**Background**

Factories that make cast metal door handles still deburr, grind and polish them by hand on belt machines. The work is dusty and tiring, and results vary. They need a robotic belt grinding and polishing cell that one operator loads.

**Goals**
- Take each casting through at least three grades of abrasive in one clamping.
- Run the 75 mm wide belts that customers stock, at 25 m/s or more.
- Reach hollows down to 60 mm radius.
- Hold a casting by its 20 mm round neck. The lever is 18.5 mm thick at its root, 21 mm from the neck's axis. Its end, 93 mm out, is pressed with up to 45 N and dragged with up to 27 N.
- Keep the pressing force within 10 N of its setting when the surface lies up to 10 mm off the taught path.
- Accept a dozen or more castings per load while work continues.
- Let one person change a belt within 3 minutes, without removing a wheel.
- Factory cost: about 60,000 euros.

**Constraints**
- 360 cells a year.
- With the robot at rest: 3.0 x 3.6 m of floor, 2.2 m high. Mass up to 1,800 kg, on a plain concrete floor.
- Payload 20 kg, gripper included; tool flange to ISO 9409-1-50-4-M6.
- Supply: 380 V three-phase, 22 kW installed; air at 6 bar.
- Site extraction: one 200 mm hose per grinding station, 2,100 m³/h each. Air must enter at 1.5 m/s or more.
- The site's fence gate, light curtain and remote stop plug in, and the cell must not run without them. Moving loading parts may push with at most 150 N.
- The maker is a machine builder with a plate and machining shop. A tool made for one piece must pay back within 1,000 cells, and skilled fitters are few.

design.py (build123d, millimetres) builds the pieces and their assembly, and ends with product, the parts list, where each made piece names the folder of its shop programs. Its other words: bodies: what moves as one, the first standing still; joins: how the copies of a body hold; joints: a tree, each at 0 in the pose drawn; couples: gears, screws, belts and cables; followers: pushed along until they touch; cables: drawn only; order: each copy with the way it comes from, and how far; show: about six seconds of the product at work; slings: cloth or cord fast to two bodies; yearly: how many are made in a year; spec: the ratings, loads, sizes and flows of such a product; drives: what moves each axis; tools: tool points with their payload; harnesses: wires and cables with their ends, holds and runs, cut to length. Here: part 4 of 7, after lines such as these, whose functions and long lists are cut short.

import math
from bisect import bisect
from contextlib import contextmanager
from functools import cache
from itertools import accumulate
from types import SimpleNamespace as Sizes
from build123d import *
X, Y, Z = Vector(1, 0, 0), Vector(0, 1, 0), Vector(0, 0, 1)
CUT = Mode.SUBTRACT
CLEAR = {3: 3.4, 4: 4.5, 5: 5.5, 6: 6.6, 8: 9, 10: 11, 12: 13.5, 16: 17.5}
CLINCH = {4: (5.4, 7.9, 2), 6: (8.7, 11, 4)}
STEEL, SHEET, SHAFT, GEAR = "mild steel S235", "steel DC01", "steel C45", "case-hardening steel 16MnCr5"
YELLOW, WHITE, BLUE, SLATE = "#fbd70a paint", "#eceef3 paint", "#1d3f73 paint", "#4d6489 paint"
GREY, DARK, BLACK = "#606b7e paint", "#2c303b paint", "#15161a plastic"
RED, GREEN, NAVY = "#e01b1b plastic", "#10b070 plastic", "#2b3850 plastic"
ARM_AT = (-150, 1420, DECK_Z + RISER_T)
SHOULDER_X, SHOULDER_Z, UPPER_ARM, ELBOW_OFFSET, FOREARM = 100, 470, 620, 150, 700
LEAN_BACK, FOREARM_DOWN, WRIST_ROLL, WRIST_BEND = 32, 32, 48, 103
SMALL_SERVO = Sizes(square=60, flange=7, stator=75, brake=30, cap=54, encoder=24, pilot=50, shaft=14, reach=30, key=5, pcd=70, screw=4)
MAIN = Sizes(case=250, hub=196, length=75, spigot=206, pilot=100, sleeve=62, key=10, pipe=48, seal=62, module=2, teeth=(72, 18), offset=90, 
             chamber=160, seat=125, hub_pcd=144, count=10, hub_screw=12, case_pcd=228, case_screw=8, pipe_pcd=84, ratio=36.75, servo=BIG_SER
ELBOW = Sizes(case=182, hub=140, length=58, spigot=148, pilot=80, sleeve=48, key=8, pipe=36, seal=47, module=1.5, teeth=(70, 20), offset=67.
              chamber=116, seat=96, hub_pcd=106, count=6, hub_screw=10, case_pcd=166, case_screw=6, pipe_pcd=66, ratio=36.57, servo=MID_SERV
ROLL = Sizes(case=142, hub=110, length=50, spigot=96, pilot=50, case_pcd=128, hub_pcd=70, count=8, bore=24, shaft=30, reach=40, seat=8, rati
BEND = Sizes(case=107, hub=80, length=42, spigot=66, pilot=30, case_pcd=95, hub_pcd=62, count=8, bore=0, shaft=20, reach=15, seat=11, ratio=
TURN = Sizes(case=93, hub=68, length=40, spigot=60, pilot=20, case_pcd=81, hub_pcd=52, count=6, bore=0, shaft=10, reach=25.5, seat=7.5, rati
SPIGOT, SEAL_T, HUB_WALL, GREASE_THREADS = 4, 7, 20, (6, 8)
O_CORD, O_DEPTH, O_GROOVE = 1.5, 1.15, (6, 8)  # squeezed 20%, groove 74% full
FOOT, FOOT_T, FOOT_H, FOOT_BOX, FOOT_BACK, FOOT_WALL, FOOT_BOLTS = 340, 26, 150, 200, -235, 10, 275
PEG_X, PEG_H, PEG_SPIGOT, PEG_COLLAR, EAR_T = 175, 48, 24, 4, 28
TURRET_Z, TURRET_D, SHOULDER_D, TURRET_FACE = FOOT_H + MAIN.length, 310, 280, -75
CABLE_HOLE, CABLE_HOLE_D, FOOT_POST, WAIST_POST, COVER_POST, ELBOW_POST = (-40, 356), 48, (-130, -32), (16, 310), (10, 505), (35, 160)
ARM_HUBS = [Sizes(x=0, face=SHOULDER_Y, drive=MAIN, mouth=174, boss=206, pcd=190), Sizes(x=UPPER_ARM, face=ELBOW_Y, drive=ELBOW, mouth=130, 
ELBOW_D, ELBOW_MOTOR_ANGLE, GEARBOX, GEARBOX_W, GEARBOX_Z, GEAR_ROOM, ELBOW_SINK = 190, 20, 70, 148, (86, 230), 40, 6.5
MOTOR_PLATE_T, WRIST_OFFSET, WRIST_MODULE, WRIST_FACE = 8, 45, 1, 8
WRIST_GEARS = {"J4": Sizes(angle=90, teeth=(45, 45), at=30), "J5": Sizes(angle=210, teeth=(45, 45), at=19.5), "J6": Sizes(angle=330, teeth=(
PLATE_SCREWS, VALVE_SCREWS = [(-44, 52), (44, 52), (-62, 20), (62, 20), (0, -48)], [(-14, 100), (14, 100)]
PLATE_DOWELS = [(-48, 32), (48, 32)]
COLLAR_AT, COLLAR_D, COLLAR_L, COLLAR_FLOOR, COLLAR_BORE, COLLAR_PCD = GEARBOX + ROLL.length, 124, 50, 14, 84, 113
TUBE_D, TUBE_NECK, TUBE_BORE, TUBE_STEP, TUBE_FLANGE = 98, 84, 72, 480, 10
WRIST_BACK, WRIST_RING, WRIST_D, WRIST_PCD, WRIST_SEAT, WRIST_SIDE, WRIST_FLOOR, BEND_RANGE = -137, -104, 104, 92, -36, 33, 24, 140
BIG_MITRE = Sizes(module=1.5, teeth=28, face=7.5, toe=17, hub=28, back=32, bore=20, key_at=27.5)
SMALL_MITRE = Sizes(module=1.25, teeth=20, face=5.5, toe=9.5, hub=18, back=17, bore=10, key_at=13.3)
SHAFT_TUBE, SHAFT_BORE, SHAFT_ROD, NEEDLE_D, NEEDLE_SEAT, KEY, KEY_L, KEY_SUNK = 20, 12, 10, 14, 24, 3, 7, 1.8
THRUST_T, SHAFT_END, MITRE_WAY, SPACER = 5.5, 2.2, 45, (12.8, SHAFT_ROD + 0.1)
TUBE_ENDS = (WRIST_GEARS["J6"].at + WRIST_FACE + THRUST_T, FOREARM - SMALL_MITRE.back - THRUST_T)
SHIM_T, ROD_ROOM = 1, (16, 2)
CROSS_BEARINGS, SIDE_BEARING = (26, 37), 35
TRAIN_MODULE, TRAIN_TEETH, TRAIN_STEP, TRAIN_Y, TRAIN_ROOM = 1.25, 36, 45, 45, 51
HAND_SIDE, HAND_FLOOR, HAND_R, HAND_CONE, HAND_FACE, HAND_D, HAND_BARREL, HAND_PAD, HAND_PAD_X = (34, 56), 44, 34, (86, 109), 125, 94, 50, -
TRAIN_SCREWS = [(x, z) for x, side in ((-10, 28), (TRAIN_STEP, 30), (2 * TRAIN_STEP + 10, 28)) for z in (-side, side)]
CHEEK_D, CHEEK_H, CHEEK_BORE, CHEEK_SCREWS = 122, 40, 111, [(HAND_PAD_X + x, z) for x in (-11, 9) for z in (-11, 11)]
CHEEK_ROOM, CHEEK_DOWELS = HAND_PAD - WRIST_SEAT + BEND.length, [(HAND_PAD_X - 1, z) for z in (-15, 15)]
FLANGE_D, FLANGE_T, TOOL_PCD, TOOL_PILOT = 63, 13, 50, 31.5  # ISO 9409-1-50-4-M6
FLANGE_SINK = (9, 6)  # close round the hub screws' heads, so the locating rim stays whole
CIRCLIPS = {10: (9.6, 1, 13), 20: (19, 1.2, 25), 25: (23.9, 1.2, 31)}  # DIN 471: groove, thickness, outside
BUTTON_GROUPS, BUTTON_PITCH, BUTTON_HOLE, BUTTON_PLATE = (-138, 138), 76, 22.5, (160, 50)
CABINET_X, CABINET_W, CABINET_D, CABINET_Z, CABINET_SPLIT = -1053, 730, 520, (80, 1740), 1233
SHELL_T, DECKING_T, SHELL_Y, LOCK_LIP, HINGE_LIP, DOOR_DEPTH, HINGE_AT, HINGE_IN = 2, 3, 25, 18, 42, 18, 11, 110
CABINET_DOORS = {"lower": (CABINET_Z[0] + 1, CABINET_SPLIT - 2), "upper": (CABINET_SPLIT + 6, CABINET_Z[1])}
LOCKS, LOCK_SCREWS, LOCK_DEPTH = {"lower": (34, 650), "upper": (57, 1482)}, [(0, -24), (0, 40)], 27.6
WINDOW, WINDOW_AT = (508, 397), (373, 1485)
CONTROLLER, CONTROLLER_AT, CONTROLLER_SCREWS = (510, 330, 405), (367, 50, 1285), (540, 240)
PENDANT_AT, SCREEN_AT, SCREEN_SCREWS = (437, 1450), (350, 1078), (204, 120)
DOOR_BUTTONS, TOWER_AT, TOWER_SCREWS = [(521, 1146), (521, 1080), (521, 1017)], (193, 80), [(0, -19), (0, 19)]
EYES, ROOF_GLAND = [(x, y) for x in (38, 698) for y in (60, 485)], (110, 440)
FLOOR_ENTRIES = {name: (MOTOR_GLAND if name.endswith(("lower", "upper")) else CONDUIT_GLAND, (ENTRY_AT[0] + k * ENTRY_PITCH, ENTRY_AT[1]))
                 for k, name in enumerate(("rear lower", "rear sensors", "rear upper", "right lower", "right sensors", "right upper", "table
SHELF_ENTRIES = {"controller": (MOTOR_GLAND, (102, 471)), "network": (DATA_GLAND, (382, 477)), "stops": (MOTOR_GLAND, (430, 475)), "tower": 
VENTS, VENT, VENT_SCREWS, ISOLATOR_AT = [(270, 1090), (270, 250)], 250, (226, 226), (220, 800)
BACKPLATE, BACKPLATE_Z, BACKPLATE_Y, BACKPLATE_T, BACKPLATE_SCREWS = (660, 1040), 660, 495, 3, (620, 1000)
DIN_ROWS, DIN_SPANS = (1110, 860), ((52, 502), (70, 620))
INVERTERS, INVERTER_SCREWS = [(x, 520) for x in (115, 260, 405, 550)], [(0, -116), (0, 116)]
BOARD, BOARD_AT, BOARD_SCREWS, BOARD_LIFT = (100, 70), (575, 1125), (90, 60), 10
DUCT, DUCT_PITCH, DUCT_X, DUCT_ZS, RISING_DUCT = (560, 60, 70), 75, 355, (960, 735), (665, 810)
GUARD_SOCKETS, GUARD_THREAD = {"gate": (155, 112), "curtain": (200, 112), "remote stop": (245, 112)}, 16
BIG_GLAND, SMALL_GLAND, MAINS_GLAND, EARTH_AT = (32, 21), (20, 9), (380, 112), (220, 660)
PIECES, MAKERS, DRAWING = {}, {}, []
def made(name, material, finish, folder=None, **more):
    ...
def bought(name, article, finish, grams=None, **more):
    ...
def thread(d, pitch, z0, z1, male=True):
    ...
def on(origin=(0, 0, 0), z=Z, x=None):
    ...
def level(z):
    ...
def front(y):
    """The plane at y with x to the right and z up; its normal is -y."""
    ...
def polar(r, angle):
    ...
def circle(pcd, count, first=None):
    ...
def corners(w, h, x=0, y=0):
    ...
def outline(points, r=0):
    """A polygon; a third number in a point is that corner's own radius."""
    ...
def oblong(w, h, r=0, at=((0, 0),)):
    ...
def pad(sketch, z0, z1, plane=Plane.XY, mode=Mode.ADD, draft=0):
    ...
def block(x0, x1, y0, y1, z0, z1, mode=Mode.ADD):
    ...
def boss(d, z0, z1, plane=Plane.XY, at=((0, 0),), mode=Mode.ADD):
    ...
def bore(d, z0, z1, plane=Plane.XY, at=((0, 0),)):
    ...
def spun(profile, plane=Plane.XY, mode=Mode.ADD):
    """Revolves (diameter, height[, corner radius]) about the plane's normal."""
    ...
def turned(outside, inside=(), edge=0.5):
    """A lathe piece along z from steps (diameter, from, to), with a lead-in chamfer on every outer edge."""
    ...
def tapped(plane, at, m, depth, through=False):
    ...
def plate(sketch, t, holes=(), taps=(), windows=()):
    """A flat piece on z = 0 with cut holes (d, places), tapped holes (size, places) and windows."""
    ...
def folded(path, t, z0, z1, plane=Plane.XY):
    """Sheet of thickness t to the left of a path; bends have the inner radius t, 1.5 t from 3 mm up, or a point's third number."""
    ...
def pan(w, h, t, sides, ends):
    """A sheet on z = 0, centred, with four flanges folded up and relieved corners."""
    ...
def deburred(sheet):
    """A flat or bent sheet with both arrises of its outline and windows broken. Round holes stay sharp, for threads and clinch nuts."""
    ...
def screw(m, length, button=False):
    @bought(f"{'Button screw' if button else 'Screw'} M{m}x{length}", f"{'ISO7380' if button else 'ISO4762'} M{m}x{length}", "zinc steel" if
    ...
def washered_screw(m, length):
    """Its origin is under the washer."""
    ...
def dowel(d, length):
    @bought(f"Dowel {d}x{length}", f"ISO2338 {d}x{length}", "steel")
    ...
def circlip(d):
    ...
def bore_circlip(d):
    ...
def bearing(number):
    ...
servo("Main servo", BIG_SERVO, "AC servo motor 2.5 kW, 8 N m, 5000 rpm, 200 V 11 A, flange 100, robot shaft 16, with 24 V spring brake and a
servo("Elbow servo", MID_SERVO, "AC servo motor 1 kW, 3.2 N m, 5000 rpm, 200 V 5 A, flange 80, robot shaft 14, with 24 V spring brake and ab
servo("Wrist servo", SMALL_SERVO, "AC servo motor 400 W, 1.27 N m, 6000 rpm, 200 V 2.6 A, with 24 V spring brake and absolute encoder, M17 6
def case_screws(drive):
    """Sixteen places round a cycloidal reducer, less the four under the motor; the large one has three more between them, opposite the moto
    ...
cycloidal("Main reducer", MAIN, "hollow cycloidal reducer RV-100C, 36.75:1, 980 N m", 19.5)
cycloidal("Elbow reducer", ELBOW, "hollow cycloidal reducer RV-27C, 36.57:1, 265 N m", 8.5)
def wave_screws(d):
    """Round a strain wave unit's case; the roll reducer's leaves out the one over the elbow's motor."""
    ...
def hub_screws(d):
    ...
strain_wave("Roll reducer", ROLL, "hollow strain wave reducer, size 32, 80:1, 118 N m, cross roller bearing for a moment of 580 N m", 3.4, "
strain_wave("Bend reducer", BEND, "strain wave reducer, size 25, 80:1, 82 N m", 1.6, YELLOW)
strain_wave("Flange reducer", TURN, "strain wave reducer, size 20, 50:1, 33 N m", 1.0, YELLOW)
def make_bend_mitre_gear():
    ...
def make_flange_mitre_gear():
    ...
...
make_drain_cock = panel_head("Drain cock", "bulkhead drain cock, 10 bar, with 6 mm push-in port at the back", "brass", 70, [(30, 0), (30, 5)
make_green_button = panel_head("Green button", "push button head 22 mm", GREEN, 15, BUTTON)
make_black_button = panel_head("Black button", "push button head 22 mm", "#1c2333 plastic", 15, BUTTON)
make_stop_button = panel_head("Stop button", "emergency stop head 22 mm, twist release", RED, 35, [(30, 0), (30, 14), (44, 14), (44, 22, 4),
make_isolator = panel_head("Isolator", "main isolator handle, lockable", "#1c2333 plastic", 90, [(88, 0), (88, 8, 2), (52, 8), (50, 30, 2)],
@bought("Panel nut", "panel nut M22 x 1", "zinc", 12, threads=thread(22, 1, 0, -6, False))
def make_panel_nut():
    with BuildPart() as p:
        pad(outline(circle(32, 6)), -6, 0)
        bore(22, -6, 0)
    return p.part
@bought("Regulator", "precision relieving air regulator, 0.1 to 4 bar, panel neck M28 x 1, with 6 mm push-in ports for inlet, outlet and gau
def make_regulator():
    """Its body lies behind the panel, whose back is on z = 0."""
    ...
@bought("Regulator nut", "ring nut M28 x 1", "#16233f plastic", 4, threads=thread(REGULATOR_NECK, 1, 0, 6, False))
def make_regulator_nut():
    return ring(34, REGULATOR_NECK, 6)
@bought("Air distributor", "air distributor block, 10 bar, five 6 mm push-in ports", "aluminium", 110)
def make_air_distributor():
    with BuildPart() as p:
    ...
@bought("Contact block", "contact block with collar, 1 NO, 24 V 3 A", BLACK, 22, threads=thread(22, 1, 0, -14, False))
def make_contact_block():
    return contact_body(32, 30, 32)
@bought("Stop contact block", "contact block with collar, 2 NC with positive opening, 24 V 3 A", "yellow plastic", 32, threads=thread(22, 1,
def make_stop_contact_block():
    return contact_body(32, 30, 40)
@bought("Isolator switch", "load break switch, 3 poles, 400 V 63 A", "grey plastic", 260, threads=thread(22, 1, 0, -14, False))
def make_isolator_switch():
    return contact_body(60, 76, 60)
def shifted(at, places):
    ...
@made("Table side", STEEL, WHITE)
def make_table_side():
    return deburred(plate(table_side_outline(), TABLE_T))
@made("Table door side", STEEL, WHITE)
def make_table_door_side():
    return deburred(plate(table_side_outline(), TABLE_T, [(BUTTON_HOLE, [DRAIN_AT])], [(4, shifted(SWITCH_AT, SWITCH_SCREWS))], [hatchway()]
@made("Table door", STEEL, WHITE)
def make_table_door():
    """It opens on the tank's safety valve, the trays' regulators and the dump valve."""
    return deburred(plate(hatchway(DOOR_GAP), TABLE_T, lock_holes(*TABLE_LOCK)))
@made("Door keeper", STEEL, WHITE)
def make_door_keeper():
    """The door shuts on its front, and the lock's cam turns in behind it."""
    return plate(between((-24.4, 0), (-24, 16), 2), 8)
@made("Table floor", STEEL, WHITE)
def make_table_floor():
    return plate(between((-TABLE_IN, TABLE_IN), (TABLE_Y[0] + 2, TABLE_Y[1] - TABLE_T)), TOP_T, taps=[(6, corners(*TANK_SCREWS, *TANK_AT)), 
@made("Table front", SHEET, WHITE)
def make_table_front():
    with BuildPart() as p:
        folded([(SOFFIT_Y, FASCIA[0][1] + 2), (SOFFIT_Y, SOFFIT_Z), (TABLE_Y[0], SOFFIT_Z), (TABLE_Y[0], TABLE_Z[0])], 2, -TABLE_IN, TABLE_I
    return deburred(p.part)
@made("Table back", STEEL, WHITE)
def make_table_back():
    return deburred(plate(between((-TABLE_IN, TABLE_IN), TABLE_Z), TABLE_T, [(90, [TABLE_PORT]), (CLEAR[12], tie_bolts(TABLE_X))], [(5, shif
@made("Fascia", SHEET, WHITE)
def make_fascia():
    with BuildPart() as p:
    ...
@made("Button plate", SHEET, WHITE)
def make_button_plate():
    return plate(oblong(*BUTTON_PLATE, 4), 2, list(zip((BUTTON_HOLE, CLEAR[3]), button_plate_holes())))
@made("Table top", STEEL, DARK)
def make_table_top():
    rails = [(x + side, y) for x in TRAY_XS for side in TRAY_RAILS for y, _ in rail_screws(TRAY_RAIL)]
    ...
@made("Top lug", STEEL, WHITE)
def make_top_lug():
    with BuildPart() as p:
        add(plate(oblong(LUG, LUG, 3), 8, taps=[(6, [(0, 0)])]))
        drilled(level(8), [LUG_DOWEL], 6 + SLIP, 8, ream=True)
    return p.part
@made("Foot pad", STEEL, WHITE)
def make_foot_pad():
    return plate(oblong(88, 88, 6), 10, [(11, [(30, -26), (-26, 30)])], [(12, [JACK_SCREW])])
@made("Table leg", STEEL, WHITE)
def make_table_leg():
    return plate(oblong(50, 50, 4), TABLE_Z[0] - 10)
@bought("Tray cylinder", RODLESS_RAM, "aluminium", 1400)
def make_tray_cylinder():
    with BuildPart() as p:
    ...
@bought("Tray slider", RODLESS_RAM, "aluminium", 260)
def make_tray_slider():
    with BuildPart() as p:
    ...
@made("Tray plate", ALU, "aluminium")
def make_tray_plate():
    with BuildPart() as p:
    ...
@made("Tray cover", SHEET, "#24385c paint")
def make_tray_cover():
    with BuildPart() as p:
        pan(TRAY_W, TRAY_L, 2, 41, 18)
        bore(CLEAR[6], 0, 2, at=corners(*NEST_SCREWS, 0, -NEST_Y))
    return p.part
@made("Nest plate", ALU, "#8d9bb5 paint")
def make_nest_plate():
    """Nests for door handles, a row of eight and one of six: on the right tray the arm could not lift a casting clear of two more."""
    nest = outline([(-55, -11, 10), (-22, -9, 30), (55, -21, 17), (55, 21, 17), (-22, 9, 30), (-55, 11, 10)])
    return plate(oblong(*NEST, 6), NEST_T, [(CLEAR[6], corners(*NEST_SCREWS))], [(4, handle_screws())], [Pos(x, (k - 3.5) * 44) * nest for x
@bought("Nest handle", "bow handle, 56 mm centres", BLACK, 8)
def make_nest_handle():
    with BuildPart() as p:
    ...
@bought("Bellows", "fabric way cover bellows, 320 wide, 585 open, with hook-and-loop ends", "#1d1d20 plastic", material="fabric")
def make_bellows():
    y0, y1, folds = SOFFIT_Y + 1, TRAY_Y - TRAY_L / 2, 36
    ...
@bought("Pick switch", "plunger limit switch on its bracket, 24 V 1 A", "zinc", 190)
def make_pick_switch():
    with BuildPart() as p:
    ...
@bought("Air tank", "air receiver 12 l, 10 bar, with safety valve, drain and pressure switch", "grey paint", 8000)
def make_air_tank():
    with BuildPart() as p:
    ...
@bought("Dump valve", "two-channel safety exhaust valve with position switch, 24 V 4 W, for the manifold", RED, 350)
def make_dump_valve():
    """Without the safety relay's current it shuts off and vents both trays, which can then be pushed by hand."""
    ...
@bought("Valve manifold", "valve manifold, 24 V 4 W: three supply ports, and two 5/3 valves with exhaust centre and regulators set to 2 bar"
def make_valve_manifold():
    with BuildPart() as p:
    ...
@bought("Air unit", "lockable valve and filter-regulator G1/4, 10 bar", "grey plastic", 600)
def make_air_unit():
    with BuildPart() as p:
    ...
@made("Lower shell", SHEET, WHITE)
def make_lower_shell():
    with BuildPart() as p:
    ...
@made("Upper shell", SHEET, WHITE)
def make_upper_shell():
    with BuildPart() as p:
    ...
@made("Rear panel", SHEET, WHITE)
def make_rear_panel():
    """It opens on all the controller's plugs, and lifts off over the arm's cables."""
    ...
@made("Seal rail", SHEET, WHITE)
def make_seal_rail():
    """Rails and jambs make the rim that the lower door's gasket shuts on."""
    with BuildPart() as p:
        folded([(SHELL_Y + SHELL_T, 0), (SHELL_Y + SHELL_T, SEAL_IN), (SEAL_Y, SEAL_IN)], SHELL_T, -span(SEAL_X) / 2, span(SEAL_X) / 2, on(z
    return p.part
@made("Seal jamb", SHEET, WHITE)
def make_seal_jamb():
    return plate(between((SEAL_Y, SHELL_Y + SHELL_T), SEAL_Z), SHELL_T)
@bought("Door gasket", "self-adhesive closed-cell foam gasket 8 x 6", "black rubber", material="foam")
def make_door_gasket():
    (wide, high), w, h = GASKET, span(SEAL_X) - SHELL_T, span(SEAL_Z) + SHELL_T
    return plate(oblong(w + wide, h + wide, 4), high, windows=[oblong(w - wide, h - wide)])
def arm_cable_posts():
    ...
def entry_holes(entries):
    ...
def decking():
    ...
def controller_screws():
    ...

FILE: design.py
@made("Cabinet floor", STEEL, WHITE)
def make_cabinet_floor():
    return deburred(plate(decking(), DECKING_T, entry_holes(FLOOR_ENTRIES)))


@made("Cabinet shelf", STEEL, WHITE)
def make_cabinet_shelf():
    return plate(decking(), DECKING_T, [(CLINCH[6][0], controller_screws() + arm_cable_posts()), *entry_holes(SHELF_ENTRIES)])


@made("Cabinet roof", STEEL, WHITE)
def make_cabinet_roof():
    return deburred(plate(decking(), DECKING_T, [(CLEAR[12], EYES), (16, [TOWER_AT]), (SMALL_GLAND[0] + 0.5, [ROOF_GLAND])], [(4, shifted(TOWER_AT, TOWER_SCREWS))]))


@made("Cabinet leg", STEEL, WHITE)
def make_cabinet_leg():
    high = CABINET_Z[0] - 10
    with BuildPart() as p:
        folded([(0, -82), (0, 0), (-82, 0)], 4, 0, high)
        taper = outline([(-83, -1), (-52, -1), (-52, 0), (-82, high), (-83, high)])
        for face in (front(0), on(z=X)):
            pad(taper, -5, 5, face, CUT)
            bore(8, -5, 5, face, [(-26, 16)])
    return p.part


def on_door(which, places):
    """Places on the cabinet's front, on the door's own sheet."""
    return [(x - CABINET_W / 2, middle(CABINET_DOORS[which]) - z) for x, z in places]


def cabinet_door(which, window, window_at, holes=()):
    with BuildPart() as p:
        pan(CABINET_W, span(CABINET_DOORS[which]), SHELL_T, DOOR_DEPTH, DOOR_DEPTH)
        pad(oblong(*window, 3, on_door(which, [window_at])), 0, SHELL_T, mode=CUT)
        for d, at in [*lock_holes(*LOCKS[which]), *holes]:
            bore(d, 0, SHELL_T, at=on_door(which, at))
    return p.part


@made("Lower door", SHEET, WHITE)
def make_lower_door():
    return deburred(cabinet_door("lower", (192, 138), SCREEN_AT, [(BUTTON_HOLE, DOOR_BUTTONS), (CLEAR[4], corners(*SCREEN_SCREWS, *SCREEN_AT))]))  # cut-out of a 7-inch panel


@made("Upper door", SHEET, WHITE)
def make_upper_door():
    return deburred(cabinet_door("upper", WINDOW, WINDOW_AT))


@bought("Door buffer", "self-adhesive rubber buffer 14 x 30 x 24", "black rubber", material="rubber")
def make_door_buffer():
    """Keeps the lock's cam against its lip."""
    with BuildPart() as p:
        pad(oblong(14, 30), 0, SHELL_Y - SHELL_T + 1, draft=6)
    return p.part


CABINET_HINGE = "concealed weld-on cabinet hinge, 120 degrees"


@bought("Hinge block", CABINET_HINGE, "steel", material=STEEL)
def make_hinge_block():
    with BuildPart() as p:
        boss(9, -24, 24)
        foot = SHELL_Y - HINGE_AT
        pad(outline([(0, -3), (0, 3), (-15, 3), (-15, foot - 2.5), (-9, foot - 2.5), (-9, foot), (-22, foot), (-22, -3)]), -24, 24)
        block(-25, 5, -5, 5, -10.1, 10.1, CUT)
        boss(5, -24, 24)
    return p.part


@bought("Hinge knuckle", CABINET_HINGE, "steel", material=STEEL)
def make_hinge_knuckle():
    with BuildPart() as p:
        boss(9, -10, 10)
        block(-24, 3, SHELL_T - HINGE_AT, -2, -10, 10)
        bore(5.1, -10, 10)
    return p.part


@bought("Lifting eye", "eye bolt DIN 580 M12", "zinc steel", 170, threads=thread(12, 1.75, 0, -20))
def make_lifting_eye():
    with BuildPart() as p:
        spun([(0, -20), (12, -20), (12, 0), (30, 0), (28, 7), (0, 7)])
        with Locations(front(0).location * Pos(0, 28)):
            Torus(21, 6)
    return p.part


@bought("Nut M12", "ISO4032 M12", "zinc steel")
def make_nut():
    with BuildPart() as p:
        pad(outline(circle(20.78, 6, 0)), 0, 10.8)
        bore(12, 0, 10.8)
    return p.part


TOWER = "LED signal tower 60 mm, three tiers, 24 V 3 W"


@bought("Tower foot", TOWER, "chrome", 70)
def make_tower_foot():
    with BuildPart() as p:
        spun([(0, 0), (48, 0), (48, 4), (28, 4), (18, 22), (18, 30), (34, 46), (6, 46), (6, 190), (10, 190), (10, 192), (0, 192)])
        bore(CLEAR[4], 0, 4, at=TOWER_SCREWS)
    return p.part


def tower_tier(name, finish, z0, z1):
    @bought(name, TOWER, finish, round(1.6 * (z1 - z0)))
    def make_tier():
        with BuildPart() as p:
            spun([(6.1, z0), (60, z0, 2), (60, z1, 2), (6.1, z1)])
        return p.part
    return make_tier


TOWER_TIERS = [tower_tier("Tower base", BLACK, 46, 60), tower_tier("Green tier", "#1fc23c plastic", 60, 102), tower_tier("Amber tier", "#ffb010 plastic", 102, 144),
               tower_tier("Red tier", RED, 144, 184), tower_tier("Tower cap", "grey plastic", 184, 190)]


def grille():
    with BuildPart() as p:
        pad(oblong(VENT, VENT, 8), 0, 12)
        pad(oblong(VENT - 54, 8, 0, [(0, 15 * k) for k in range(-6, 7)]), 0, 12, mode=CUT)
        bore(CLEAR[4], 0, 12, at=corners(*VENT_SCREWS))
        bore(9, 4, 12, at=corners(*VENT_SCREWS))
    return p.part


FILTER_FAN = "filter fan 250 mm, 24 V 20 W, 230 m3/h, IP54"
make_vent_grille = bought("Vent grille", "louvred filter grille 250 mm, IP54", "#e4e6ea plastic", 520)(grille)
make_fan_grille = bought("Fan grille", FILTER_FAN, "#e4e6ea plastic", 520)(grille)


@bought("Cabinet fan", FILTER_FAN, BLACK, 900)
def make_cabinet_fan():
    """It fills its cut-out, and takes away the switchgear's 640 W with 9 K."""
    with BuildPart() as p:
        pad(oblong(200, 200, 6), -60, 0)
        bore(184, -60, 0)
        boss(70, -60, -10)
        for angle in range(0, 180, 45):
            pad(Rot(0, 0, angle) * oblong(186, 24), -36, -32)
    return p.part


ARM_CONTROLLER = "six-axis robot controller with servo amplifiers, 380 V 3 kVA"


def on_controller(x, z):
    return x - CONTROLLER_AT[0], z - CONTROLLER_AT[2]


@bought("Controller", ARM_CONTROLLER, "#f3f3f5 paint", 40000)
def make_controller():
    """Its face is on z = 0, with y up."""
    w, d, h = CONTROLLER
    stand = CONTROLLER_AT[2] - CABINET_SPLIT - DECKING_T
    with BuildPart() as p:
        block(-w / 2, w / 2, 0, h, -d, 0)
        for side in (-1, 1):
            pad(oblong(30, stand, 0, [(side * (w / 2 - 15), -stand / 2)]), -d, 0)
            pad(oblong(60, 4, 0, [(side * w / 2, 2 - stand)]), -d, 0)
        bore(CLEAR[6], -stand, 4 - stand, SIDE, corners(*CONTROLLER_SCREWS, 0, d / 2))
        for size, at in (((76, 67), (165, 1428)), ((82, 255), (572, 1425)), ((30, 36), (567, 1574))):
            pad(oblong(*size, 3, [on_controller(*at)]), 0, 2)
            boss(6, 2, 4, at=corners(size[0] - 10, size[1] - 10, *on_controller(*at)))
    return p.part


@bought("Operator panel", ARM_CONTROLLER, NAVY, 150)
def make_operator_panel():
    with BuildPart() as p:
        pad(oblong(239, 83, 3, [on_controller(497, 1641)]), 0, 4)
        boss(26, 4, 12, at=[on_controller(422, 1637)])
        pad(oblong(5, 20, 1, [on_controller(422, 1637)]), 12, 26)
        x, y = on_controller(PENDANT_AT[0], PENDANT_AT[1] + 158)
        block(x - 12, x + 12, y - 6, y, 0, 34)
        block(x - 12, x + 12, y, y + 5, 30.2, 34)
    return p.part


@bought("Controller breaker", ARM_CONTROLLER, NAVY, 140)
def make_controller_breaker():
    with BuildPart() as p:
        pad(oblong(96, 100, 4), 0, 6)
        spun([(0, 6), (62, 6), (56, 18, 2), (0, 18)])
        pad(oblong(14, 60, 5), 16, 34)
        boss(6, 6, 8, at=corners(82, 86))
    return p.part


@bought("Controller fan guard", ARM_CONTROLLER, "#55565a paint", 40)
def make_controller_fan_guard():
    with BuildPart() as p:
        spun([(0, 0), (104, 0), *[(d - step, z) for d in range(104, 20, -14) for step, z in ((0, 1), (0, 4), (6, 4), (6, 1))][1:], (14, 1), (14, 5), (0, 5)])
        for angle in (45, -45):
            pad(Rot(0, 0, angle) * oblong(102, 4), 1, 5)
    return p.part


@bought("Controller vent", ARM_CONTROLLER, "#3a3a3e paint", 25)
def make_controller_vent():
    with BuildPart() as p:
        pad(oblong(114, 52, 2), 0, 3)
        pad(oblong(6, 46, 0, [(10 * k, 0) for k in range(-5, 6)]), 1, 3, mode=CUT)
    return p.part


def knob(name, article, finish, profile):
    @bought(name, article, finish)
    def make_knob():
        with BuildPart() as p:
            spun([(0, 0), *profile, (0, profile[-1][1])])
        return p.part
    return make_knob


PENDANT, LAMP = "teach pendant with enabling switch and stop button, 24 V 10 W", [(18, 0), (18, 8, 3)]
make_red_lamp = knob("Fault lamp", ARM_CONTROLLER, "#f0604a plastic", LAMP)
CONTROLLER_FACE = [(make_controller_breaker, 167, 1627, 0), (make_controller_fan_guard, 291, 1625, 0), (make_controller_vent, 286, 1329, 0),
                   (knob("Controller lock", ARM_CONTROLLER, NAVY, [(22, 0), (20, 8, 2)]), 135, 1479, 0),
                   (knob("Reset button", ARM_CONTROLLER, "#18b4e0 plastic", LAMP), 458, 1664, 4), (knob("Start button", ARM_CONTROLLER, GREEN, LAMP), 488, 1664, 4),
                   (make_red_lamp, 516, 1664, 4), (make_red_lamp, 540, 1664, 4),
                   (knob("Stop collar", ARM_CONTROLLER, "#f5d410 plastic", [(54, 0), (54, 3)]), 580, 1646, 4),
                   (knob("Controller stop", ARM_CONTROLLER, RED, [(24, 0), (24, 12), (38, 12), (38, 24, 6)]), 580, 1646, 7)]
make_pendant_stop = knob("Pendant stop", PENDANT, RED, [(20, 0), (20, 6), (30, 6), (30, 16, 5)])


@bought("Pendant", PENDANT, NAVY, 1100)
def make_pendant():
    half = [(66, -144, 8), (62, -116, 20), (74, -24, 10), (94, -6, 6), (90, 120, 30), (78, 156, 14), (46, 156, 10), (36, 138, 6)]
    with BuildPart() as p:
        pad(outline([*half, *[(-x, y, r) for x, y, r in half[::-1]]]), 0, 52)
        fillet(p.faces().sort_by(Axis.Z)[-1].edges(), 5)
        pad(oblong(64, 50, 14, [(0, 140)]), 12, 26)
        pad(oblong(48, 20, 6, [(0, 148)]), 12, 26, mode=CUT)
        pad(oblong(24, 104, 10, [(-97, -72)]), 8, 34)
        pad(oblong(40, 14, 0, [(-74, -112)]), 10, 30)
    return p.part


@bought("Pendant screen", PENDANT, "#dfe8fb plastic")
def make_pendant_screen():
    return plate(oblong(110, 82, 3, [(0, 62)]), 1)


@bought("Pendant keypad", PENDANT, "#bcd0ec plastic")
def make_pendant_keypad():
    with BuildPart() as p:
        pad(outline([(-46, -120), (46, -120), (53, 6), (-53, 6)], 4), 0, 1)
        pad(oblong(10, 10, 0, [(13 * i, -5 - 15 * k) for i in range(-3, 4) for k in range(8)]), 1, 2.5)
    return p.part


TOUCHSCREEN = "touchscreen 7 inch, 24 V 8 W"


@bought("Touchscreen", TOUCHSCREEN, NAVY, 800)
def make_touchscreen():
    with BuildPart() as p:
        pad(oblong(214, 155, 6), 0, 10)
        chamfer(p.faces().sort_by(Axis.Z)[-1].edges(), 2)
        pad(oblong(186, 122, 4), 8, 10, mode=CUT)
        pad(oblong(191, 137, 4), -32, 0)
        tapped(level(0), corners(*SCREEN_SCREWS), 4, -6.5)
    return p.part


@bought("Touchscreen glass", TOUCHSCREEN, "#b5d8fa plastic")
def make_touchscreen_glass():
    return plate(oblong(155, 88, 1), 1)


# Switchgear

@made("Backplate post", STEEL, WHITE)
def make_backplate_post():
    length = CABINET_D - SHELL_T - BACKPLATE_Y - BACKPLATE_T
    with BuildPart() as p:
        boss(30, 0, length)
        tapped(level(length), [(0, 0)], 8, length, through=True)
    return p.part


def backplate_screws():
    return corners(*BACKPLATE_SCREWS, CABINET_W / 2, BACKPLATE_Z)


def din_screws(row):
    return [(x, DIN_ROWS[row]) for x in (DIN_SPANS[row][0] + 8, DIN_SPANS[row][1] - 8)]


@made("Backplate", "galvanised steel DX51D", "zinc steel")
def make_backplate():
    m5 = din_screws(0) + din_screws(1) + [s for at in INVERTERS for s in shifted(at, INVERTER_SCREWS)]
    return plate(oblong(*BACKPLATE, 5, [(CABINET_W / 2, BACKPLATE_Z)]), BACKPLATE_T, [(CLEAR[8] + 1, backplate_screws())], [(5, m5), (3, corners(*BOARD_SCREWS, *BOARD_AT))])


def din_rail(row):
    @bought(f"DIN rail {span(DIN_SPANS[row])}", "top-hat rail EN 60715 35 x 7.5", "zinc steel", material=STEEL)
    def make_din_rail():
        half = [(13.5, 0), (13.5, 6.5), (17.5, 6.5), (17.5, 7.5), (12.5, 7.5), (12.5, 1)]
        with BuildPart() as p:
            pad(outline([*half, *[(-y, z) for y, z in half[::-1]]]), *DIN_SPANS[row], on(z=X))
            bore(CLEAR[5], 0, 1, at=[(x, 0) for x, _ in din_screws(row)])
        return p.part
    return make_din_rail


def rail_device(name, article, finish, grams, row, x, w, h, d):
    """A unit that clips on a 35 mm rail, with terminal ledges above and below."""
    @bought(name, article + ", with rail clip", finish, grams)
    def make_device():
        with BuildPart() as p:
            block(-w / 2, w / 2, -h / 2, h / 2, 3, d - 18)
            block(-w / 2, w / 2, -22.5, 22.5, d - 18, d)
            block(-w, w, -17, 17, 0, 7.5, CUT)
            block(-w, w, -17.5, 17.5, 6.5, 7.5, CUT)
        return p.part
    return Sizes(make=make_device, x=x, z=DIN_ROWS[row], w=w, h=h, d=d)


# Each contactor's control terminals in turn: coil A1 A2, mirror contact 21 22, make contact 13 14
CONTACTOR = "contactor, 3 poles, 400 V 50 A, coil 24 V 5 W, with 1 NC mirror contact and 1 NO auxiliary contact"
SWITCHGEAR = {
    "supply": rail_device("Power supply", "power supply 380 V to 24 V 5 A, current limited", "aluminium", 620, 0, 160, 50, 124, 115),
    "branches": rail_device("Branch fuses", "electronic circuit protector 24 V, eight channels of 1 to 3 A, with 0 V terminal strip and earth link", "light grey plastic", 260, 0, 212, 50, 100, 115),
    "plc": rail_device("PLC", "PLC 24 V 10 W, 24 inputs, 16 outputs, RS-485, Ethernet", "dark grey plastic", 520, 0, 317.5, 154, 100, 82),
    "safety": rail_device("Safety relay", "configurable safety relay with extension module, 28 inputs, 16 outputs with timers, 24 V 7 W", "yellow plastic", 500, 0, 441, 90, 100, 115),
    "breaker": rail_device("Breaker", "circuit breaker, 3 poles, 400 V C50, with twin-chamber terminals for 35 and 10 mm2", "light grey plastic", 340, 1, 580, 54, 84, 76),
    "k1": rail_device("First contactor", CONTACTOR, "grey plastic", 480, 1, 505, 55, 84, 96),
    "k2": rail_device("Second contactor", CONTACTOR, "grey plastic", 480, 1, 430, 55, 84, 96),
    "aux": rail_device("Control fuses", "fuse holder with twin terminals, 3 poles and earth, 400 V 10 A", "light grey plastic", 220, 0, 102, 62, 84, 76),
    "fuses": rail_device("Distribution block", "busbar block with four 3-pole holders for 10 x 38 fuses, 400 V 16 A, and earth terminals", "light grey plastic", 1100, 1, 242.5, 4 * DUCT_PITCH, 84, 76),
}


@bought("Inverter", "frequency inverter 380 V 4 kW 9 A, fan cooled, with safe torque off and built-in braking resistor", "dark grey plastic", 2400)
def make_inverter():
    with BuildPart() as p:
        pad(oblong(110, 248, 4), 0, 4)
        pad(oblong(110, 216, 4), 4, 160)
        pad(oblong(60, 70, 3, [(0, 50)]), 160, 166)
        pad(oblong(5, 40, 0, [(10 * k, 28) for k in range(-4, 5)]), -108, 108, front(0), CUT)
        bore(CLEAR[5], 0, 4, at=INVERTER_SCREWS)
    return p.part


@bought("Board spacer", "hexagon spacer M3 x 10, male and female", "brass", threads=thread(3, 0.5, 0, -5))
def make_board_spacer():
    with BuildPart() as p:
        pad(outline(circle(6.3, 6)), 0, BOARD_LIFT)
        boss(3, -5, 0)
        tapped(level(BOARD_LIFT), [(0, 0)], 3, 7)
    return p.part


@made("Interface board", "FR4", "green")
def make_interface_board():
    with BuildPart() as p:
        pad(oblong(*BOARD), 0, 1.6)
        bore(3.2, 0, 1.6, at=corners(*BOARD_SCREWS))
    return p.part


# ---------------------------------------------------------------- What holds the cables

@cache
def tie_post(length):
    @bought(f"Tie post {length}", f"cable tie post 10 x {length} with M6 stud", "blackened steel", threads=thread(6, 1, 0, -8))
    def make_post():
        with BuildPart() as p:
            turned([(6, -8, 0), (10, 0, length)])
        return p.part
    return make_post


@bought("Tie mount", "self-adhesive cable tie mount 28 x 28", BLACK, material="PA6")
def make_tie_mount():
    with BuildPart() as p:
        pad(oblong(28, 28, 2), 0, 2)
        block(-7, 7, -4, 4, 2, 6)
        block(-3, 3, -4, 4, 2, 4, CUT)
    return p.part


@cache
def gland(m, cable):
    @bought(f"Gland M{m}", f"cable gland M{m} x 1.5", BLACK, material="PA6", threads=thread(m, 1.5, 0, -11))
    def make_gland():
        with BuildPart() as p:
            spun([(0, -11), (m, -11), (m, 5), (m + 3, 5), (m + 3, 24, 6), (0, 24)])
            pad(outline(circle(1.35 * m, 6)), 0, 5)
            bore(cable, -11, 24)
        return p.part

    @bought(f"Gland nut M{m}", f"lock nut M{m} x 1.5", BLACK, material="PA6", threads=thread(m, 1.5, 0, -7, False))
    def make_gland_nut():
        with BuildPart() as p:
            pad(outline(circle(1.45 * m, 6)), -7, 0)
            bore(m, -7, 0)
        return p.part
    return make_gland, make_gland_nut


@bought("Guard socket", "M12 panel socket, 4 poles, 60 V 4 A, with solder cups, thread M16 x 1.5", "zinc", 25, threads=thread(GUARD_THREAD, 1.5, 0, -11))
def make_guard_socket():
    with BuildPart() as p:
        spun([(0, -11), (GUARD_THREAD, -11), (GUARD_THREAD, 4), (15, 4), (15, 14), (12, 14), (12, 6), (8, 6), (8, 13), (0, 13)])
        pad(outline(circle(22, 6)), 0, 4)
    return p.part


@cache
def grommet(d, t):
    @bought(f"Grommet {d}", f"rubber grommet for a {d} mm hole in {t} mm plate", "black rubber", material="rubber")
    def make_grommet():
        with BuildPart() as p:
            spun([(d - 5, 2), (d + 8, 2), (d + 8, 0), (d, 0), (d, -t), (d + 1.6, -t), (d - 1, -t - 2), (d - 5, -t - 2)])
        return p.part
    return make_grommet


@bought("Wiring duct", "self-adhesive slotted wiring duct 60 x 70 with lid", "grey plastic", material="PVC")
def make_wiring_duct():
    length, w, h = DUCT
    with BuildPart() as p:
        block(-length / 2, length / 2, -w / 2, w / 2, 0, h)
        block(-length, length, 2 - w / 2, w / 2 - 2, 2, h - 2, CUT)
        pad(oblong(DUCT_PITCH - 12, h - 8, 0, [(k * DUCT_PITCH, h / 2) for k in range(-3, 4)]), -w, w, front(0), CUT)
    return p.part


@bought("Earth stud", "earth weld stud M6 with nut and toothed washer", "copper", material=STEEL)
def make_earth_stud():
    with BuildPart() as p:
        turned([(30, 0, 3), (14, 3, 8), (6, 8, 24)])
        pad(outline(circle(11.5, 6)), 14, 19)
    return p.part


# ---------------------------------------------------------------- Assembly: every copy is entered with its place, body and way in

PLACES, WHERE, BODIES, STEPS = {}, {}, {"frame": []}, [[]]
JOINS, JOINTS, COUPLES, FOLLOWERS, DRIVES, SLINGS, NAMED, TIES = [], [], [], [], [], [], {}, {}


def located(place):
    return place.location if isinstance(place, Plane) else place


def point(place, *at):
    return (located(place) * Pos(*at)).position


def toward(place, way):
    return point(place, way) - located(place).position


def enter(make, place, body):
    PLACES.setdefault(make.name, []).append(located(place))
    name = f"{make.name}-{len(PLACES[make.name])}"
    WHERE[name] = located(place)
    BODIES.setdefault(body, []).append(name)
    return name


def way_in(place, way, travel):
    """way: the side that it comes from, or a list of moves from its place outward, in the frame of place."""
    return {"path": [toward(place, move) for move in way]} if isinstance(way, list) else {"from": toward(place, way), "travel": travel}


def put_all(items, way=Z, travel=150):
    names = [enter(*item) for item in items]
    STEPS[-1].append({"put": names, **way_in(items[0][1], way, travel)})
    return names


def put(make, place, body="frame", way=Z, travel=150, **joins):
    name, = put_all([(make, place, body)], way, travel)
    for how, others in joins.items():
        join(how, name, *([others] if isinstance(others, str) else others))
    return name


def join(how, name, *others):
    JOINS.extend([name, other, how] for other in others)


def screws(m, length, place, at, body="frame", z=0, under=False, button=False, aside=None, way=Z, washered=False):
    """Screws whose heads bear on height z of place, from above or from under it. aside(x, y): the move that brings one in from the side."""
    items = [(washered_screw(m, length) if washered else screw(m, length, button), located(place) * Pos(x, y, z) * Rot(180 * under, 0, 0), body) for x, y in at]
    if not aside:
        return put_all(items, way, length + 5)
    return [put_all([item], [Z * (length + 3), toward(item[1].inverse(), toward(place, aside(*p)))]) for item, p in zip(items, at)]


@contextmanager
def group(name, place, way=Z, travel=300):
    STEPS.append([])
    yield
    steps = STEPS.pop()
    STEPS[-1] += [{"group": name, "steps": steps}, {"put": ["@" + name], **way_in(place, way, travel)}]


def joint(name, parent, body, place, axis=Z, kind="hinge", **more):
    JOINTS.append({"name": name, "type": kind, "on": parent, "moves": body, "at": located(place).position, "axis": toward(place, axis), **more})


def follower(body, parent, place, drive, between, **how):
    joint(body, parent, body, place)
    COUPLES.append({"follows": body, "drive": drive, "between": between, **how})


def drive(name, by, rated, peak, speed, **more):
    DRIVES.append({"joint": name, "by": by, "rated": rated, "peak": peak, "speed": speed, **more})


def put_bearing(number, place, inner_body, outer_body, way=Z, travel=60):
    return put_all([(make, place, body) for make, body in zip(bearing(number), (inner_body, outer_body))], way, travel)


def put_keys(make, place, shaft, body, which):
    make()
    seats = make.key_seats
    return put(make_key, place * on((seats.d / 2 - KEY_SUNK, 0, seats.heights[which]), X).location, body, Z, 6, press=shaft)


def put_circlip(d, place, z, way, shaft, body, path=None):
    """On the face at z, from the side way; its gap lies away from the key."""
    put_from(circlip(d), place * on((0, 0, z + 0.05 * way), Z * way, -X).location, path or toward(place, Z * way), body, 30, snap=shaft)


def put_dowels(d, length, place, at, z, body, seat, way=Z):
    for x, y in at:
        put(dowel(d, length), place * Pos(x, y, z), body, way, 2 * length, press=seat)

def put_grease_fittings(casting, place, body):
    for k, (plane, _) in enumerate(GREASE_PORTS[casting]):
        put(make_drain_plug if k % 2 else make_grease_nipple, place * plane.location, body, travel=12)


def put_post(name, length, place, body, bundle=13.5):
    """A post for a cable tie; the bundle passes on its +y side, along its x."""
    TIES[name] = {"tie": put(tie_post(length), place, body), "at": point(place, 0, 5.5 + bundle / 2, length - 12), "along": toward(place, X)}


def put_mount(name, place, seat, body="frame", high=12, travel=150, path=None):
    TIES[name] = {"tie": put_from(make_tie_mount, place, path or toward(place, Z), body, travel, glue=seat), "at": point(place, 0, 0, high), "along": toward(place, X)}


def put_gland(name, size, place, wall, way=-Z):
    body, nut = gland(*size)
    TIES[name] = {"by": put(body, place), "at": point(place, 0, 0, 12), "along": toward(place, Z)}
    put(nut, place * Pos(0, 0, -wall), way=way, travel=60)


def copies(name):
    return [place * MAKERS[name]() for place in PLACES[name]]


# Each axis: its range from the arm's own zero, the angle as drawn, rated and peak torque, speed. The controller's zone limits keep the arm off deck and stations.
AXES = {"J1": ((-170, 170), 0, 940, 2400, 195), "J2": ((-100, 160), -LEAN_BACK, 940, 2400, 175), "J3": ((-85, 230), -LEAN_BACK - FOREARM_DOWN, 265, 660, 180),
        "J4": ((-200, 200), -WRIST_ROLL, 70, 178, 360), "J5": ((-BEND_RANGE, BEND_RANGE), WRIST_BEND, 70, 178, 360), "J6": ((-450, 450), 0, 22, 70, 550)}

IN_FOOT = Pos(*ARM_AT)
IN_UPPER_ARM = IN_FOOT * Pos(SHOULDER_X, 0, SHOULDER_Z) * Rot(0, -90 - LEAN_BACK, 0)
IN_ELBOW = IN_UPPER_ARM * Pos(UPPER_ARM, 0, 0) * Rot(0, 90 + LEAN_BACK + FOREARM_DOWN, 0)
IN_WRIST = IN_ELBOW * Pos(FOREARM, 0, ELBOW_OFFSET) * Rot(-WRIST_ROLL, 0, 0)
IN_HAND = IN_WRIST * Rot(0, -WRIST_BEND, 0)
ON_GEARBOX = IN_ELBOW * ROLL_PLANE.location
ON_FOREARM = IN_WRIST * on((-FOREARM, 0, 0), X).location
ON_FLANGE = IN_HAND * on((HAND_FACE + TURN.length + FLANGE_T, 0, 0), X).location


def arm_axis(name, parent, body, place, axis=Z):
    (low, high), drawn, *_ = AXES[name]
    joint(name, parent, body, place, axis, range=[low - drawn, high - drawn])


def put_servo(axis, s, place, housing, socket, turn, pinion, pinion_place, **coupled):
    """A servo with its keyed pinion. socket and turn: the angles of the stator and the rotor."""
    rotor_body = f"{axis} rotor"
    with group(f"{axis} motor", place, [Z * 50, X * 250] if axis == "J1" else Z, 250):
        stator, rotor, _, encoder = put_all([(make, place * Rot(0, 0, turn if k == 1 else socket), rotor_body if k == 1 else housing) for k, make in enumerate(s.parts)])
        gear = put(pinion, place * Rot(0, 0, turn) * pinion_place, rotor_body, -Z, 50, glue=rotor)
    screws(s.screw, {8: 22, 6: 18, 4: 14}[s.screw], place, circle(s.pcd, 4), housing, s.flange, way=[Z * 204, X * 250] if axis == "J1" else Z)
    drive(axis, [stator, rotor], *AXES[axis][2:], brake=True, **coupled)
    NAMED[axis], NAMED[f"{axis} encoder"] = stator, encoder
    return gear


def put_reducer(axis, d, place, hub_place, housing, output):
    """A cycloidal reducer with its centre gear and cable pipe. Its case and its motor are bedded in flange sealant."""
    centre = f"{axis} centre gear"
    case, hub, sleeve = put_all(list(zip(d.parts, (place, hub_place, place), (housing, output, centre))))
    gear = put(d.made[0], place * Pos(0, 0, d.gear[0]), centre, glue=sleeve)
    with group(f"{axis} pipe", hub_place, -Z, 150):
        put(d.made[2], hub_place, output)
        put(d.o_ring, hub_place * Pos(0, 0, middle(O_GROOVE)), output)
    screws(4, 12, hub_place, circle(d.pipe_pcd, 4), output, -SPIGOT - 4, under=True)
    follower(centre, housing, place * Pos(0, 0, d.length / 2), axis, [sleeve, hub], ratio=d.ratio, unit=True)
    return gear


def put_main_motor(axis, d, place, housing, gear, socket):
    seat = place * Pos(d.offset, 0, d.seat)
    pinion = put_servo(axis, d.servo, seat, housing, socket, 180 / d.teeth[1], d.made[1], Pos(0, 0, -d.servo.reach))
    follower(f"{axis} rotor", housing, seat, f"{axis} centre gear", [pinion, gear], ratio=-d.teeth[0] / d.teeth[1])


def put_seal(d, place, body, housing):
    put(d.oil_seal, place * Pos(0, 0, d.gear[1] + 3), body, -Z, 60, press=housing)


def put_peg(make, place, wall, body):
    peg = put(make, place, body, travel=40)
    put(make_heavy_washer, place * Pos(0, 0, -wall - 6), body, -Z, 20)
    screws(12, 20, place, [(0, 0)], body, -wall - 6, under=True)
    return peg


def bolt_hub(d, place):
    """On washers, for the aluminium. Ten M12 at 40 kN press 130 MPa and hold 4300 N m against the shoulder's 2400."""
    screws(d.hub_screw, 40, place, hub_screws(d), "upper arm", -HUB_WALL, under=True, washered=True)


def build_main_axes():
    waist, shoulder, elbow = IN_FOOT * WAIST_PLANE.location, IN_FOOT * SHOULDER_PLANE.location, IN_ELBOW * ELBOW_PLANE.location
    low_hub, high_hub = [IN_UPPER_ARM * on((hub.x, hub.face, 0), -Y).location for hub in ARM_HUBS]
    arm_axis("J1", "frame", "turret", waist * Pos(0, 0, 30))
    arm_axis("J2", "turret", "upper arm", shoulder * Pos(0, 0, 30), -Z)
    arm_axis("J3", "upper arm", "elbow", elbow * Pos(0, 0, 30))

    turret = put(make_turret, IN_FOOT, "turret")
    put_seal(MAIN, waist, "turret", turret)
    put_seal(MAIN, shoulder, "turret", turret)
    with group("waist reducer", waist, -Z):
        waist_gear = put_reducer("J1", MAIN, waist, waist, "turret", "frame")
    screws(10, 50, waist, circle(MAIN.case_pcd, 8), "turret", 41, under=True)
    put_peg(make_stop_peg, IN_FOOT * on((PEG_X, 0, TURRET_Z), -Z).location, EAR_T, "turret")
    put_grease_fittings("Turret", IN_FOOT, "turret")
    with group("foot", waist, -Z):
        put(make_arm_foot, IN_FOOT)
        post = put_peg(make_foot_peg, IN_FOOT * Pos(-PEG_X, 0, FOOT_H), HUB_WALL, "frame")
        put(make_stop_buffer, WHERE[post] * Pos(0, 0, PEG_COLLAR), press=post)
        put_post("foot", 110, IN_FOOT * on((*FOOT_POST, FOOT_H - HUB_WALL - 2), -Z, -X).location, "frame", 16.5)
    screws(12, 40, waist, hub_screws(MAIN), z=-HUB_WALL, under=True)
    put_post("waist", 70, IN_FOOT * on((WAIST_POST[0], TURRET_FACE + 17, WAIST_POST[1]), Y, -Z).location, "turret", 16.5)
    put_post("cover", 110, IN_FOOT * on((COVER_POST[0], TURRET_FACE, COVER_POST[1]), -Y, -X).location, "turret")
    put_main_motor("J1", MAIN, waist, "turret", waist_gear, -90)
    with group("shoulder reducer", shoulder, -Z):
        shoulder_gear = put_reducer("J2", MAIN, shoulder, low_hub, "turret", "upper arm")
    screws(8, 60, shoulder, case_screws(MAIN), "turret", MAIN.seat - 8.5)
    put_main_motor("J2", MAIN, shoulder, "turret", shoulder_gear, -90)

    put(make_upper_arm, IN_UPPER_ARM, "upper arm", Y)
    bolt_hub(MAIN, low_hub)
    with group("elbow", elbow):
        housing = put(make_elbow_housing, IN_ELBOW, "elbow")
        put_seal(ELBOW, elbow, "elbow", housing)
        put_grease_fittings("Elbow housing", IN_ELBOW, "elbow")
        with group("elbow reducer", elbow, -Z):
            elbow_gear = put_reducer("J3", ELBOW, elbow, high_hub, "elbow", "upper arm")
        screws(6, 45, elbow, elbow_screws(), "elbow", ELBOW.seat - ELBOW_SINK)
        put_main_motor("J3", ELBOW, elbow, "elbow", elbow_gear, 0)
    bolt_hub(ELBOW, high_hub)
    for name, hub, length in zip(("shoulder", "elbow"), ARM_HUBS, (110, 70)):
        put_post(name, length, IN_UPPER_ARM * on((hub.x + hub_post(hub)[0], hub.face + HUB_WALL + 2, 0), Y).location, "upper arm")
    put_post("gearbox", 30, IN_ELBOW * on((ELBOW_POST[0], -GEARBOX_W / 2, ELBOW_POST[1]), -Y, -X).location, "elbow")


def put_strain_wave(d, place, hub_place, housing, output, generator, turn=0):
    names = put_all(list(zip(d.parts, (place, hub_place, place * Rot(0, 0, turn)), (housing, output, generator))))
    return names[1:]


def bolt_strain_wave(d, place, housing):
    screws(5, 30, place, wave_screws(d), housing, 20)


def put_cross_shaft(body, place, housing_body, housing, way):
    """A shaft across the wrist on two bearings; its mitre gear and circlip follow by way."""
    with group(body, place, travel=80):
        shaft = put(make_cross_shaft, place, body)
        for z, side in zip(CROSS_BEARINGS, (-Z, Z)):
            inner, outer = put_bearing("6800", place * Pos(0, 0, z), body, housing_body, side)
            join("press", inner, shaft)
            join("glue", outer, housing)
        put(make_mitre_spacer, place * Pos(0, 0, SMALL_MITRE.back), body, -Z, 30)
        put(make_train_spacer, place * Pos(0, 0, CROSS_BEARINGS[1] + 5), body, Z, 30)
        put_keys(make_cross_shaft, place, shaft, body, 0)
        put_keys(make_cross_shaft, place, shaft, body, 1)
    mitre = put_from(make_flange_mitre_gear, place, way, body)
    put_circlip(SHAFT_ROD, place, SMALL_MITRE.toe, -1, shaft, body, way)
    return shaft, mitre


def put_train_gear(place, shaft, body):
    gear = put(make_train_gear, place * Pos(0, 0, TRAIN_Y), body)
    put_circlip(SHAFT_ROD, place, TRAIN_Y + WRIST_FACE, 1, shaft, body)
    return gear


def put_thrust_bearing(place):
    """Between a gear of the flange shaft, whose back is on place, and the end of the bend shaft."""
    put_all([(make_thrust_race, place, "J6 shaft"), (make_thrust_seat, place * Pos(0, 0, THRUST_T - 1.5), "J5 shaft")], -Z, 40)


def build_forearm_and_wrist():
    spin = {axis: ON_GEARBOX * Rot(0, 0, g.angle) for axis, g in WRIST_GEARS.items()}
    seat = {axis: spin[axis] * Pos(0, 0, g.at) for axis, g in WRIST_GEARS.items()}
    apex = {axis: place * Pos(0, 0, FOREARM) * Rot(180, 0, 0) for axis, place in spin.items()}
    roll, bend, turn = ON_GEARBOX * Pos(0, 0, GEARBOX), IN_WRIST * front(WRIST_SEAT).location, IN_HAND * on((HAND_FACE, 0, 0), X).location
    side, gears = IN_HAND * SIDE.location, {}
    arm_axis("J4", "elbow", "forearm", roll * Pos(0, 0, 30))
    arm_axis("J5", "forearm", "hand", bend * Pos(0, 0, 25))
    arm_axis("J6", "hand", "flange", turn * Pos(0, 0, 25))
    # How far each gear after the first is turned, so that its teeth stand in the gaps of the one before
    bend_phase = 180 / BIG_MITRE.teeth + WRIST_GEARS["J5"].angle + WRIST_ROLL
    train_phase = 180 / SMALL_MITRE.teeth + WRIST_GEARS["J6"].angle + WRIST_ROLL + WRIST_BEND
    turn_phase = 180 / SMALL_MITRE.teeth - train_phase
    first_place, middle, last = side * Rot(0, 0, train_phase), side * Pos(TRAIN_STEP, 0, 0), side * Pos(2 * TRAIN_STEP, 0, 0) * Rot(0, 0, train_phase)

    roll_hub, roll_input = put_strain_wave(ROLL, roll, ON_FOREARM * Pos(0, 0, GEARBOX), "elbow", "forearm", "J4 shaft", WRIST_GEARS["J4"].angle)
    bolt_strain_wave(ROLL, roll, "elbow")
    gears["J4"] = put(make_roll_gear, seat["J4"], "J4 shaft", -Z, glue=roll_input)
    collar = put(make_forearm_collar, ON_FOREARM * Pos(0, 0, COLLAR_AT), "forearm")
    screws(5, 22, ON_FOREARM, hub_screws(ROLL), "forearm", COLLAR_AT + COLLAR_FLOOR)
    rear = put_bearing("6804", ON_FOREARM * Pos(0, 0, COLLAR_AT + COLLAR_FLOOR - 7), "J5 shaft", "forearm")
    put(make_forearm_tube, ON_FOREARM, "forearm")
    screws(5, 20, ON_FOREARM, circle(COLLAR_PCD, 8), "forearm", COLLAR_AT + COLLAR_L + TUBE_FLANGE)

    with group("wrist", ON_FOREARM, travel=750):
        wrist = put(make_wrist_housing, IN_WRIST, "forearm")
        put_grease_fittings("Wrist housing", IN_WRIST, "forearm")
        first, first_mitre = put_cross_shaft("J6 first cross shaft", first_place, "forearm", wrist, toward(side, -Z))
        with group("long shafts", ON_FOREARM, -Z):
            tube = put(make_bend_shaft, spin["J5"], "J5 shaft", press=rear[0])
            fore = put_bearing("6204", ON_FOREARM * Pos(0, 0, FOREARM - BIG_MITRE.back - 14), "J5 shaft", "forearm")
            join("press", fore[0], tube)
            put_keys(make_bend_shaft, spin["J5"], tube, "J5 shaft", 1)
            put(make_steady_bush, spin["J5"] * Pos(0, 0, FOREARM / 2 - 10), "J5 shaft", -Z, 380, glue=tube)
            put(make_needle_bearing, spin["J5"] * Pos(0, 0, TUBE_ENDS[0] + NEEDLE_SEAT - 10), "J5 shaft", -Z, 40, press=tube)
            put(make_needle_bearing, spin["J5"] * Pos(0, 0, TUBE_ENDS[1] - NEEDLE_SEAT), "J5 shaft", Z, 40, press=tube)
            bend_pinion = put(make_bend_mitre_gear, apex["J5"], "J5 shaft", -Z, glue=tube)
            rod = put(make_flange_shaft, spin["J6"], "J6 shaft", -Z, 720)
            put_thrust_bearing(apex["J6"] * Pos(0, 0, SMALL_MITRE.back))
            put_keys(make_flange_shaft, spin["J6"], rod, "J6 shaft", 1)
            rod_pinion = put(make_flange_mitre_gear, apex["J6"], "J6 shaft", -Z)
            put_circlip(SHAFT_ROD, apex["J6"], SMALL_MITRE.toe, -1, rod, "J6 shaft")
        put(bore_circlip(47), ON_FOREARM * Pos(0, 0, FOREARM - BIG_MITRE.back - 15.8), "forearm", -Z, 700, snap=wrist)
    join("glue", rear[1], collar)
    join("glue", fore[1], wrist)
    screws(5, 45, ON_FOREARM, wrist_screws(), "forearm", FOREARM + WRIST_RING, aside=Vector)
    put_circlip(SHAFT_TUBE, seat["J5"], WRIST_FACE + CIRCLIPS[SHAFT_TUBE][1] + 0.1, -1, tube, "J5 shaft")
    put_keys(make_bend_shaft, spin["J5"], tube, "J5 shaft", 0)
    gears["J5"] = put(make_bend_gear, seat["J5"], "J5 shaft", -Z)
    put_circlip(SHAFT_TUBE, seat["J5"], 0, -1, tube, "J5 shaft")
    put_thrust_bearing(seat["J6"] * Pos(0, 0, WRIST_FACE))
    put_keys(make_flange_shaft, spin["J6"], rod, "J6 shaft", 0)
    gears["J6"] = put(make_flange_gear, seat["J6"], "J6 shaft", -Z)
    put(make_shim_pack, seat["J6"] * Pos(0, 0, -SHIM_T), "J6 shaft", -Z)
    put_circlip(SHAFT_ROD, seat["J6"], -SHIM_T, -1, rod, "J6 shaft")
    for clip in clip_seats():
        put(make_hose_clip, ON_FOREARM * clip.location, "forearm")
        screws(4, 14, ON_FOREARM * clip.location, [(0, 0)], "forearm", 8)

    support = put_bearing("6806", side * Pos(0, 0, SIDE_BEARING), "forearm", "hand")
    with group("hand", side):
        hand = put(make_hand_housing, IN_HAND, "hand", glue=support[1])
        second, second_mitre = put_cross_shaft("J6 second cross shaft", last, "hand", hand, [toward(side, Z * -12), toward(side, X * 80)])
        pin = put(make_idler_pin, middle, "hand", press=hand)
        put_grease_fittings("Hand housing", IN_HAND, "hand")
    join("press", support[0], wrist)
    first_gear = put_train_gear(first_place, first, "J6 first cross shaft")
    second_gear = put_train_gear(last, second, "J6 second cross shaft")
    inner, outer = put_bearing("6800", middle * Pos(0, 0, TRAIN_Y + 1.5), "hand", "J6 idler")
    join("press", inner, pin)
    idler = put(make_train_idler, middle * Pos(0, 0, TRAIN_Y) * Rot(0, 0, 180 / TRAIN_TEETH - train_phase), "J6 idler", glue=outer)
    put(make_train_cover, side * Pos(0, 0, HAND_SIDE[1]), "hand")
    screws(3, 8, side, TRAIN_SCREWS, "hand", HAND_SIDE[1] + 2, button=True)

    with group("bend reducer", bend):
        bend_hub, bend_input = put_strain_wave(BEND, bend, IN_HAND * front(WRIST_SEAT).location, "forearm", "hand", "J5 input", bend_phase)
        bend_wheel = put(make_bend_mitre_gear, IN_WRIST * front(0).location * Rot(0, 0, bend_phase), "J5 input", -Z, glue=bend_input)
    bolt_strain_wave(BEND, bend, "forearm")
    cheek = IN_HAND * front(HAND_PAD).location
    put_dowels(5, 16, cheek, CHEEK_DOWELS, -8.5, "hand", hand)
    put(make_hand_cheek, cheek, "hand")
    screws(5, 16, cheek, hub_screws(BEND), "hand", CHEEK_H - 3)
    screws(6, 40, cheek, CHEEK_SCREWS, "hand", CHEEK_H - 10)
    with group("flange reducer", turn):
        turn_hub, turn_input = put_strain_wave(TURN, turn, turn, "hand", "flange", "J6 input", turn_phase)
        turn_wheel = put(make_flange_mitre_gear, IN_HAND * on((2 * TRAIN_STEP, 0, 0), X).location * Rot(0, 0, turn_phase), "J6 input", -Z, glue=turn_input)
    bolt_strain_wave(TURN, turn, "hand")
    put(make_tool_flange, ON_FLANGE * Pos(0, 0, -FLANGE_T), "flange")
    screws(5, 16, ON_FLANGE, hub_screws(TURN), "flange", -FLANGE_SINK[1])

    follower("J4 shaft", "elbow", roll, "J4", [roll_input, roll_hub], ratio=-ROLL.ratio, unit=True)
    follower("J5 input", "forearm", bend, "J5", [bend_input, bend_hub], ratio=-BEND.ratio, unit=True)
    follower("J5 shaft", "elbow", ON_FOREARM * Pos(0, 0, COLLAR_AT + 10), "J5 input", [bend_pinion, bend_wheel], ratio=1)
    follower("J6 input", "hand", turn, "J6", [turn_input, turn_hub], ratio=-TURN.ratio, unit=True)
    follower("J6 second cross shaft", "hand", last * Pos(0, 0, 34), "J6 input", [second_mitre, turn_wheel], ratio=-1)
    follower("J6 idler", "hand", middle * Pos(0, 0, TRAIN_Y + 4), "J6 second cross shaft", [idler, second_gear], ratio=-1)
    follower("J6 first cross shaft", "hand", side * Pos(0, 0, 34), "J6 idler", [first_gear, idler], ratio=-1)
    follower("J6 shaft", "elbow", seat["J5"] * Pos(0, 0, 15), "J6 first cross shaft", [rod_pinion, first_mitre], ratio=1)

    put_dowels(5, 16, ON_GEARBOX, PLATE_DOWELS, -7.5, "elbow", "Elbow housing-1", -Z)
    plate_place = ON_GEARBOX * Pos(0, 0, -MOTOR_PLATE_T)
    put(make_motor_plate, plate_place, "elbow", -Z)
    screws(5, 20, plate_place, PLATE_SCREWS, "elbow", under=True)
    # The controller turns the J5 motor with J4 too, and the J6 motor with both; the couples give each shaft only its own axis's share
    for (axis, g), make, coupled in zip(WRIST_GEARS.items(), (make_roll_pinion, make_bend_pinion, make_flange_pinion), ({}, {"with": "J4"}, {"with": "J5"})):
        seat = plate_place * Pos(*polar(WRIST_OFFSET, g.angle)) * Rot(180, 0, 0)
        phase = 180 / g.teeth[1] * (g.teeth[1] % 2 == 0) - g.angle
        pinion = put_servo(axis, SMALL_SERVO, seat, "elbow", 0, phase, make, Pos(0, 0, -MOTOR_PLATE_T - g.at - WRIST_FACE), **coupled)
        follower(f"{axis} rotor", "elbow", seat, f"{axis} shaft", [pinion, gears[axis]], ratio=g.teeth[0] / g.teeth[1])
    put(make_gripper_valve, plate_place * Pos(0, VALVE_SCREWS[0][1], 0) * Rot(180, 0, 0), "elbow")
    screws(5, 16, ON_GEARBOX, VALVE_SCREWS, "elbow", way=[Z * 20, Y * 100])
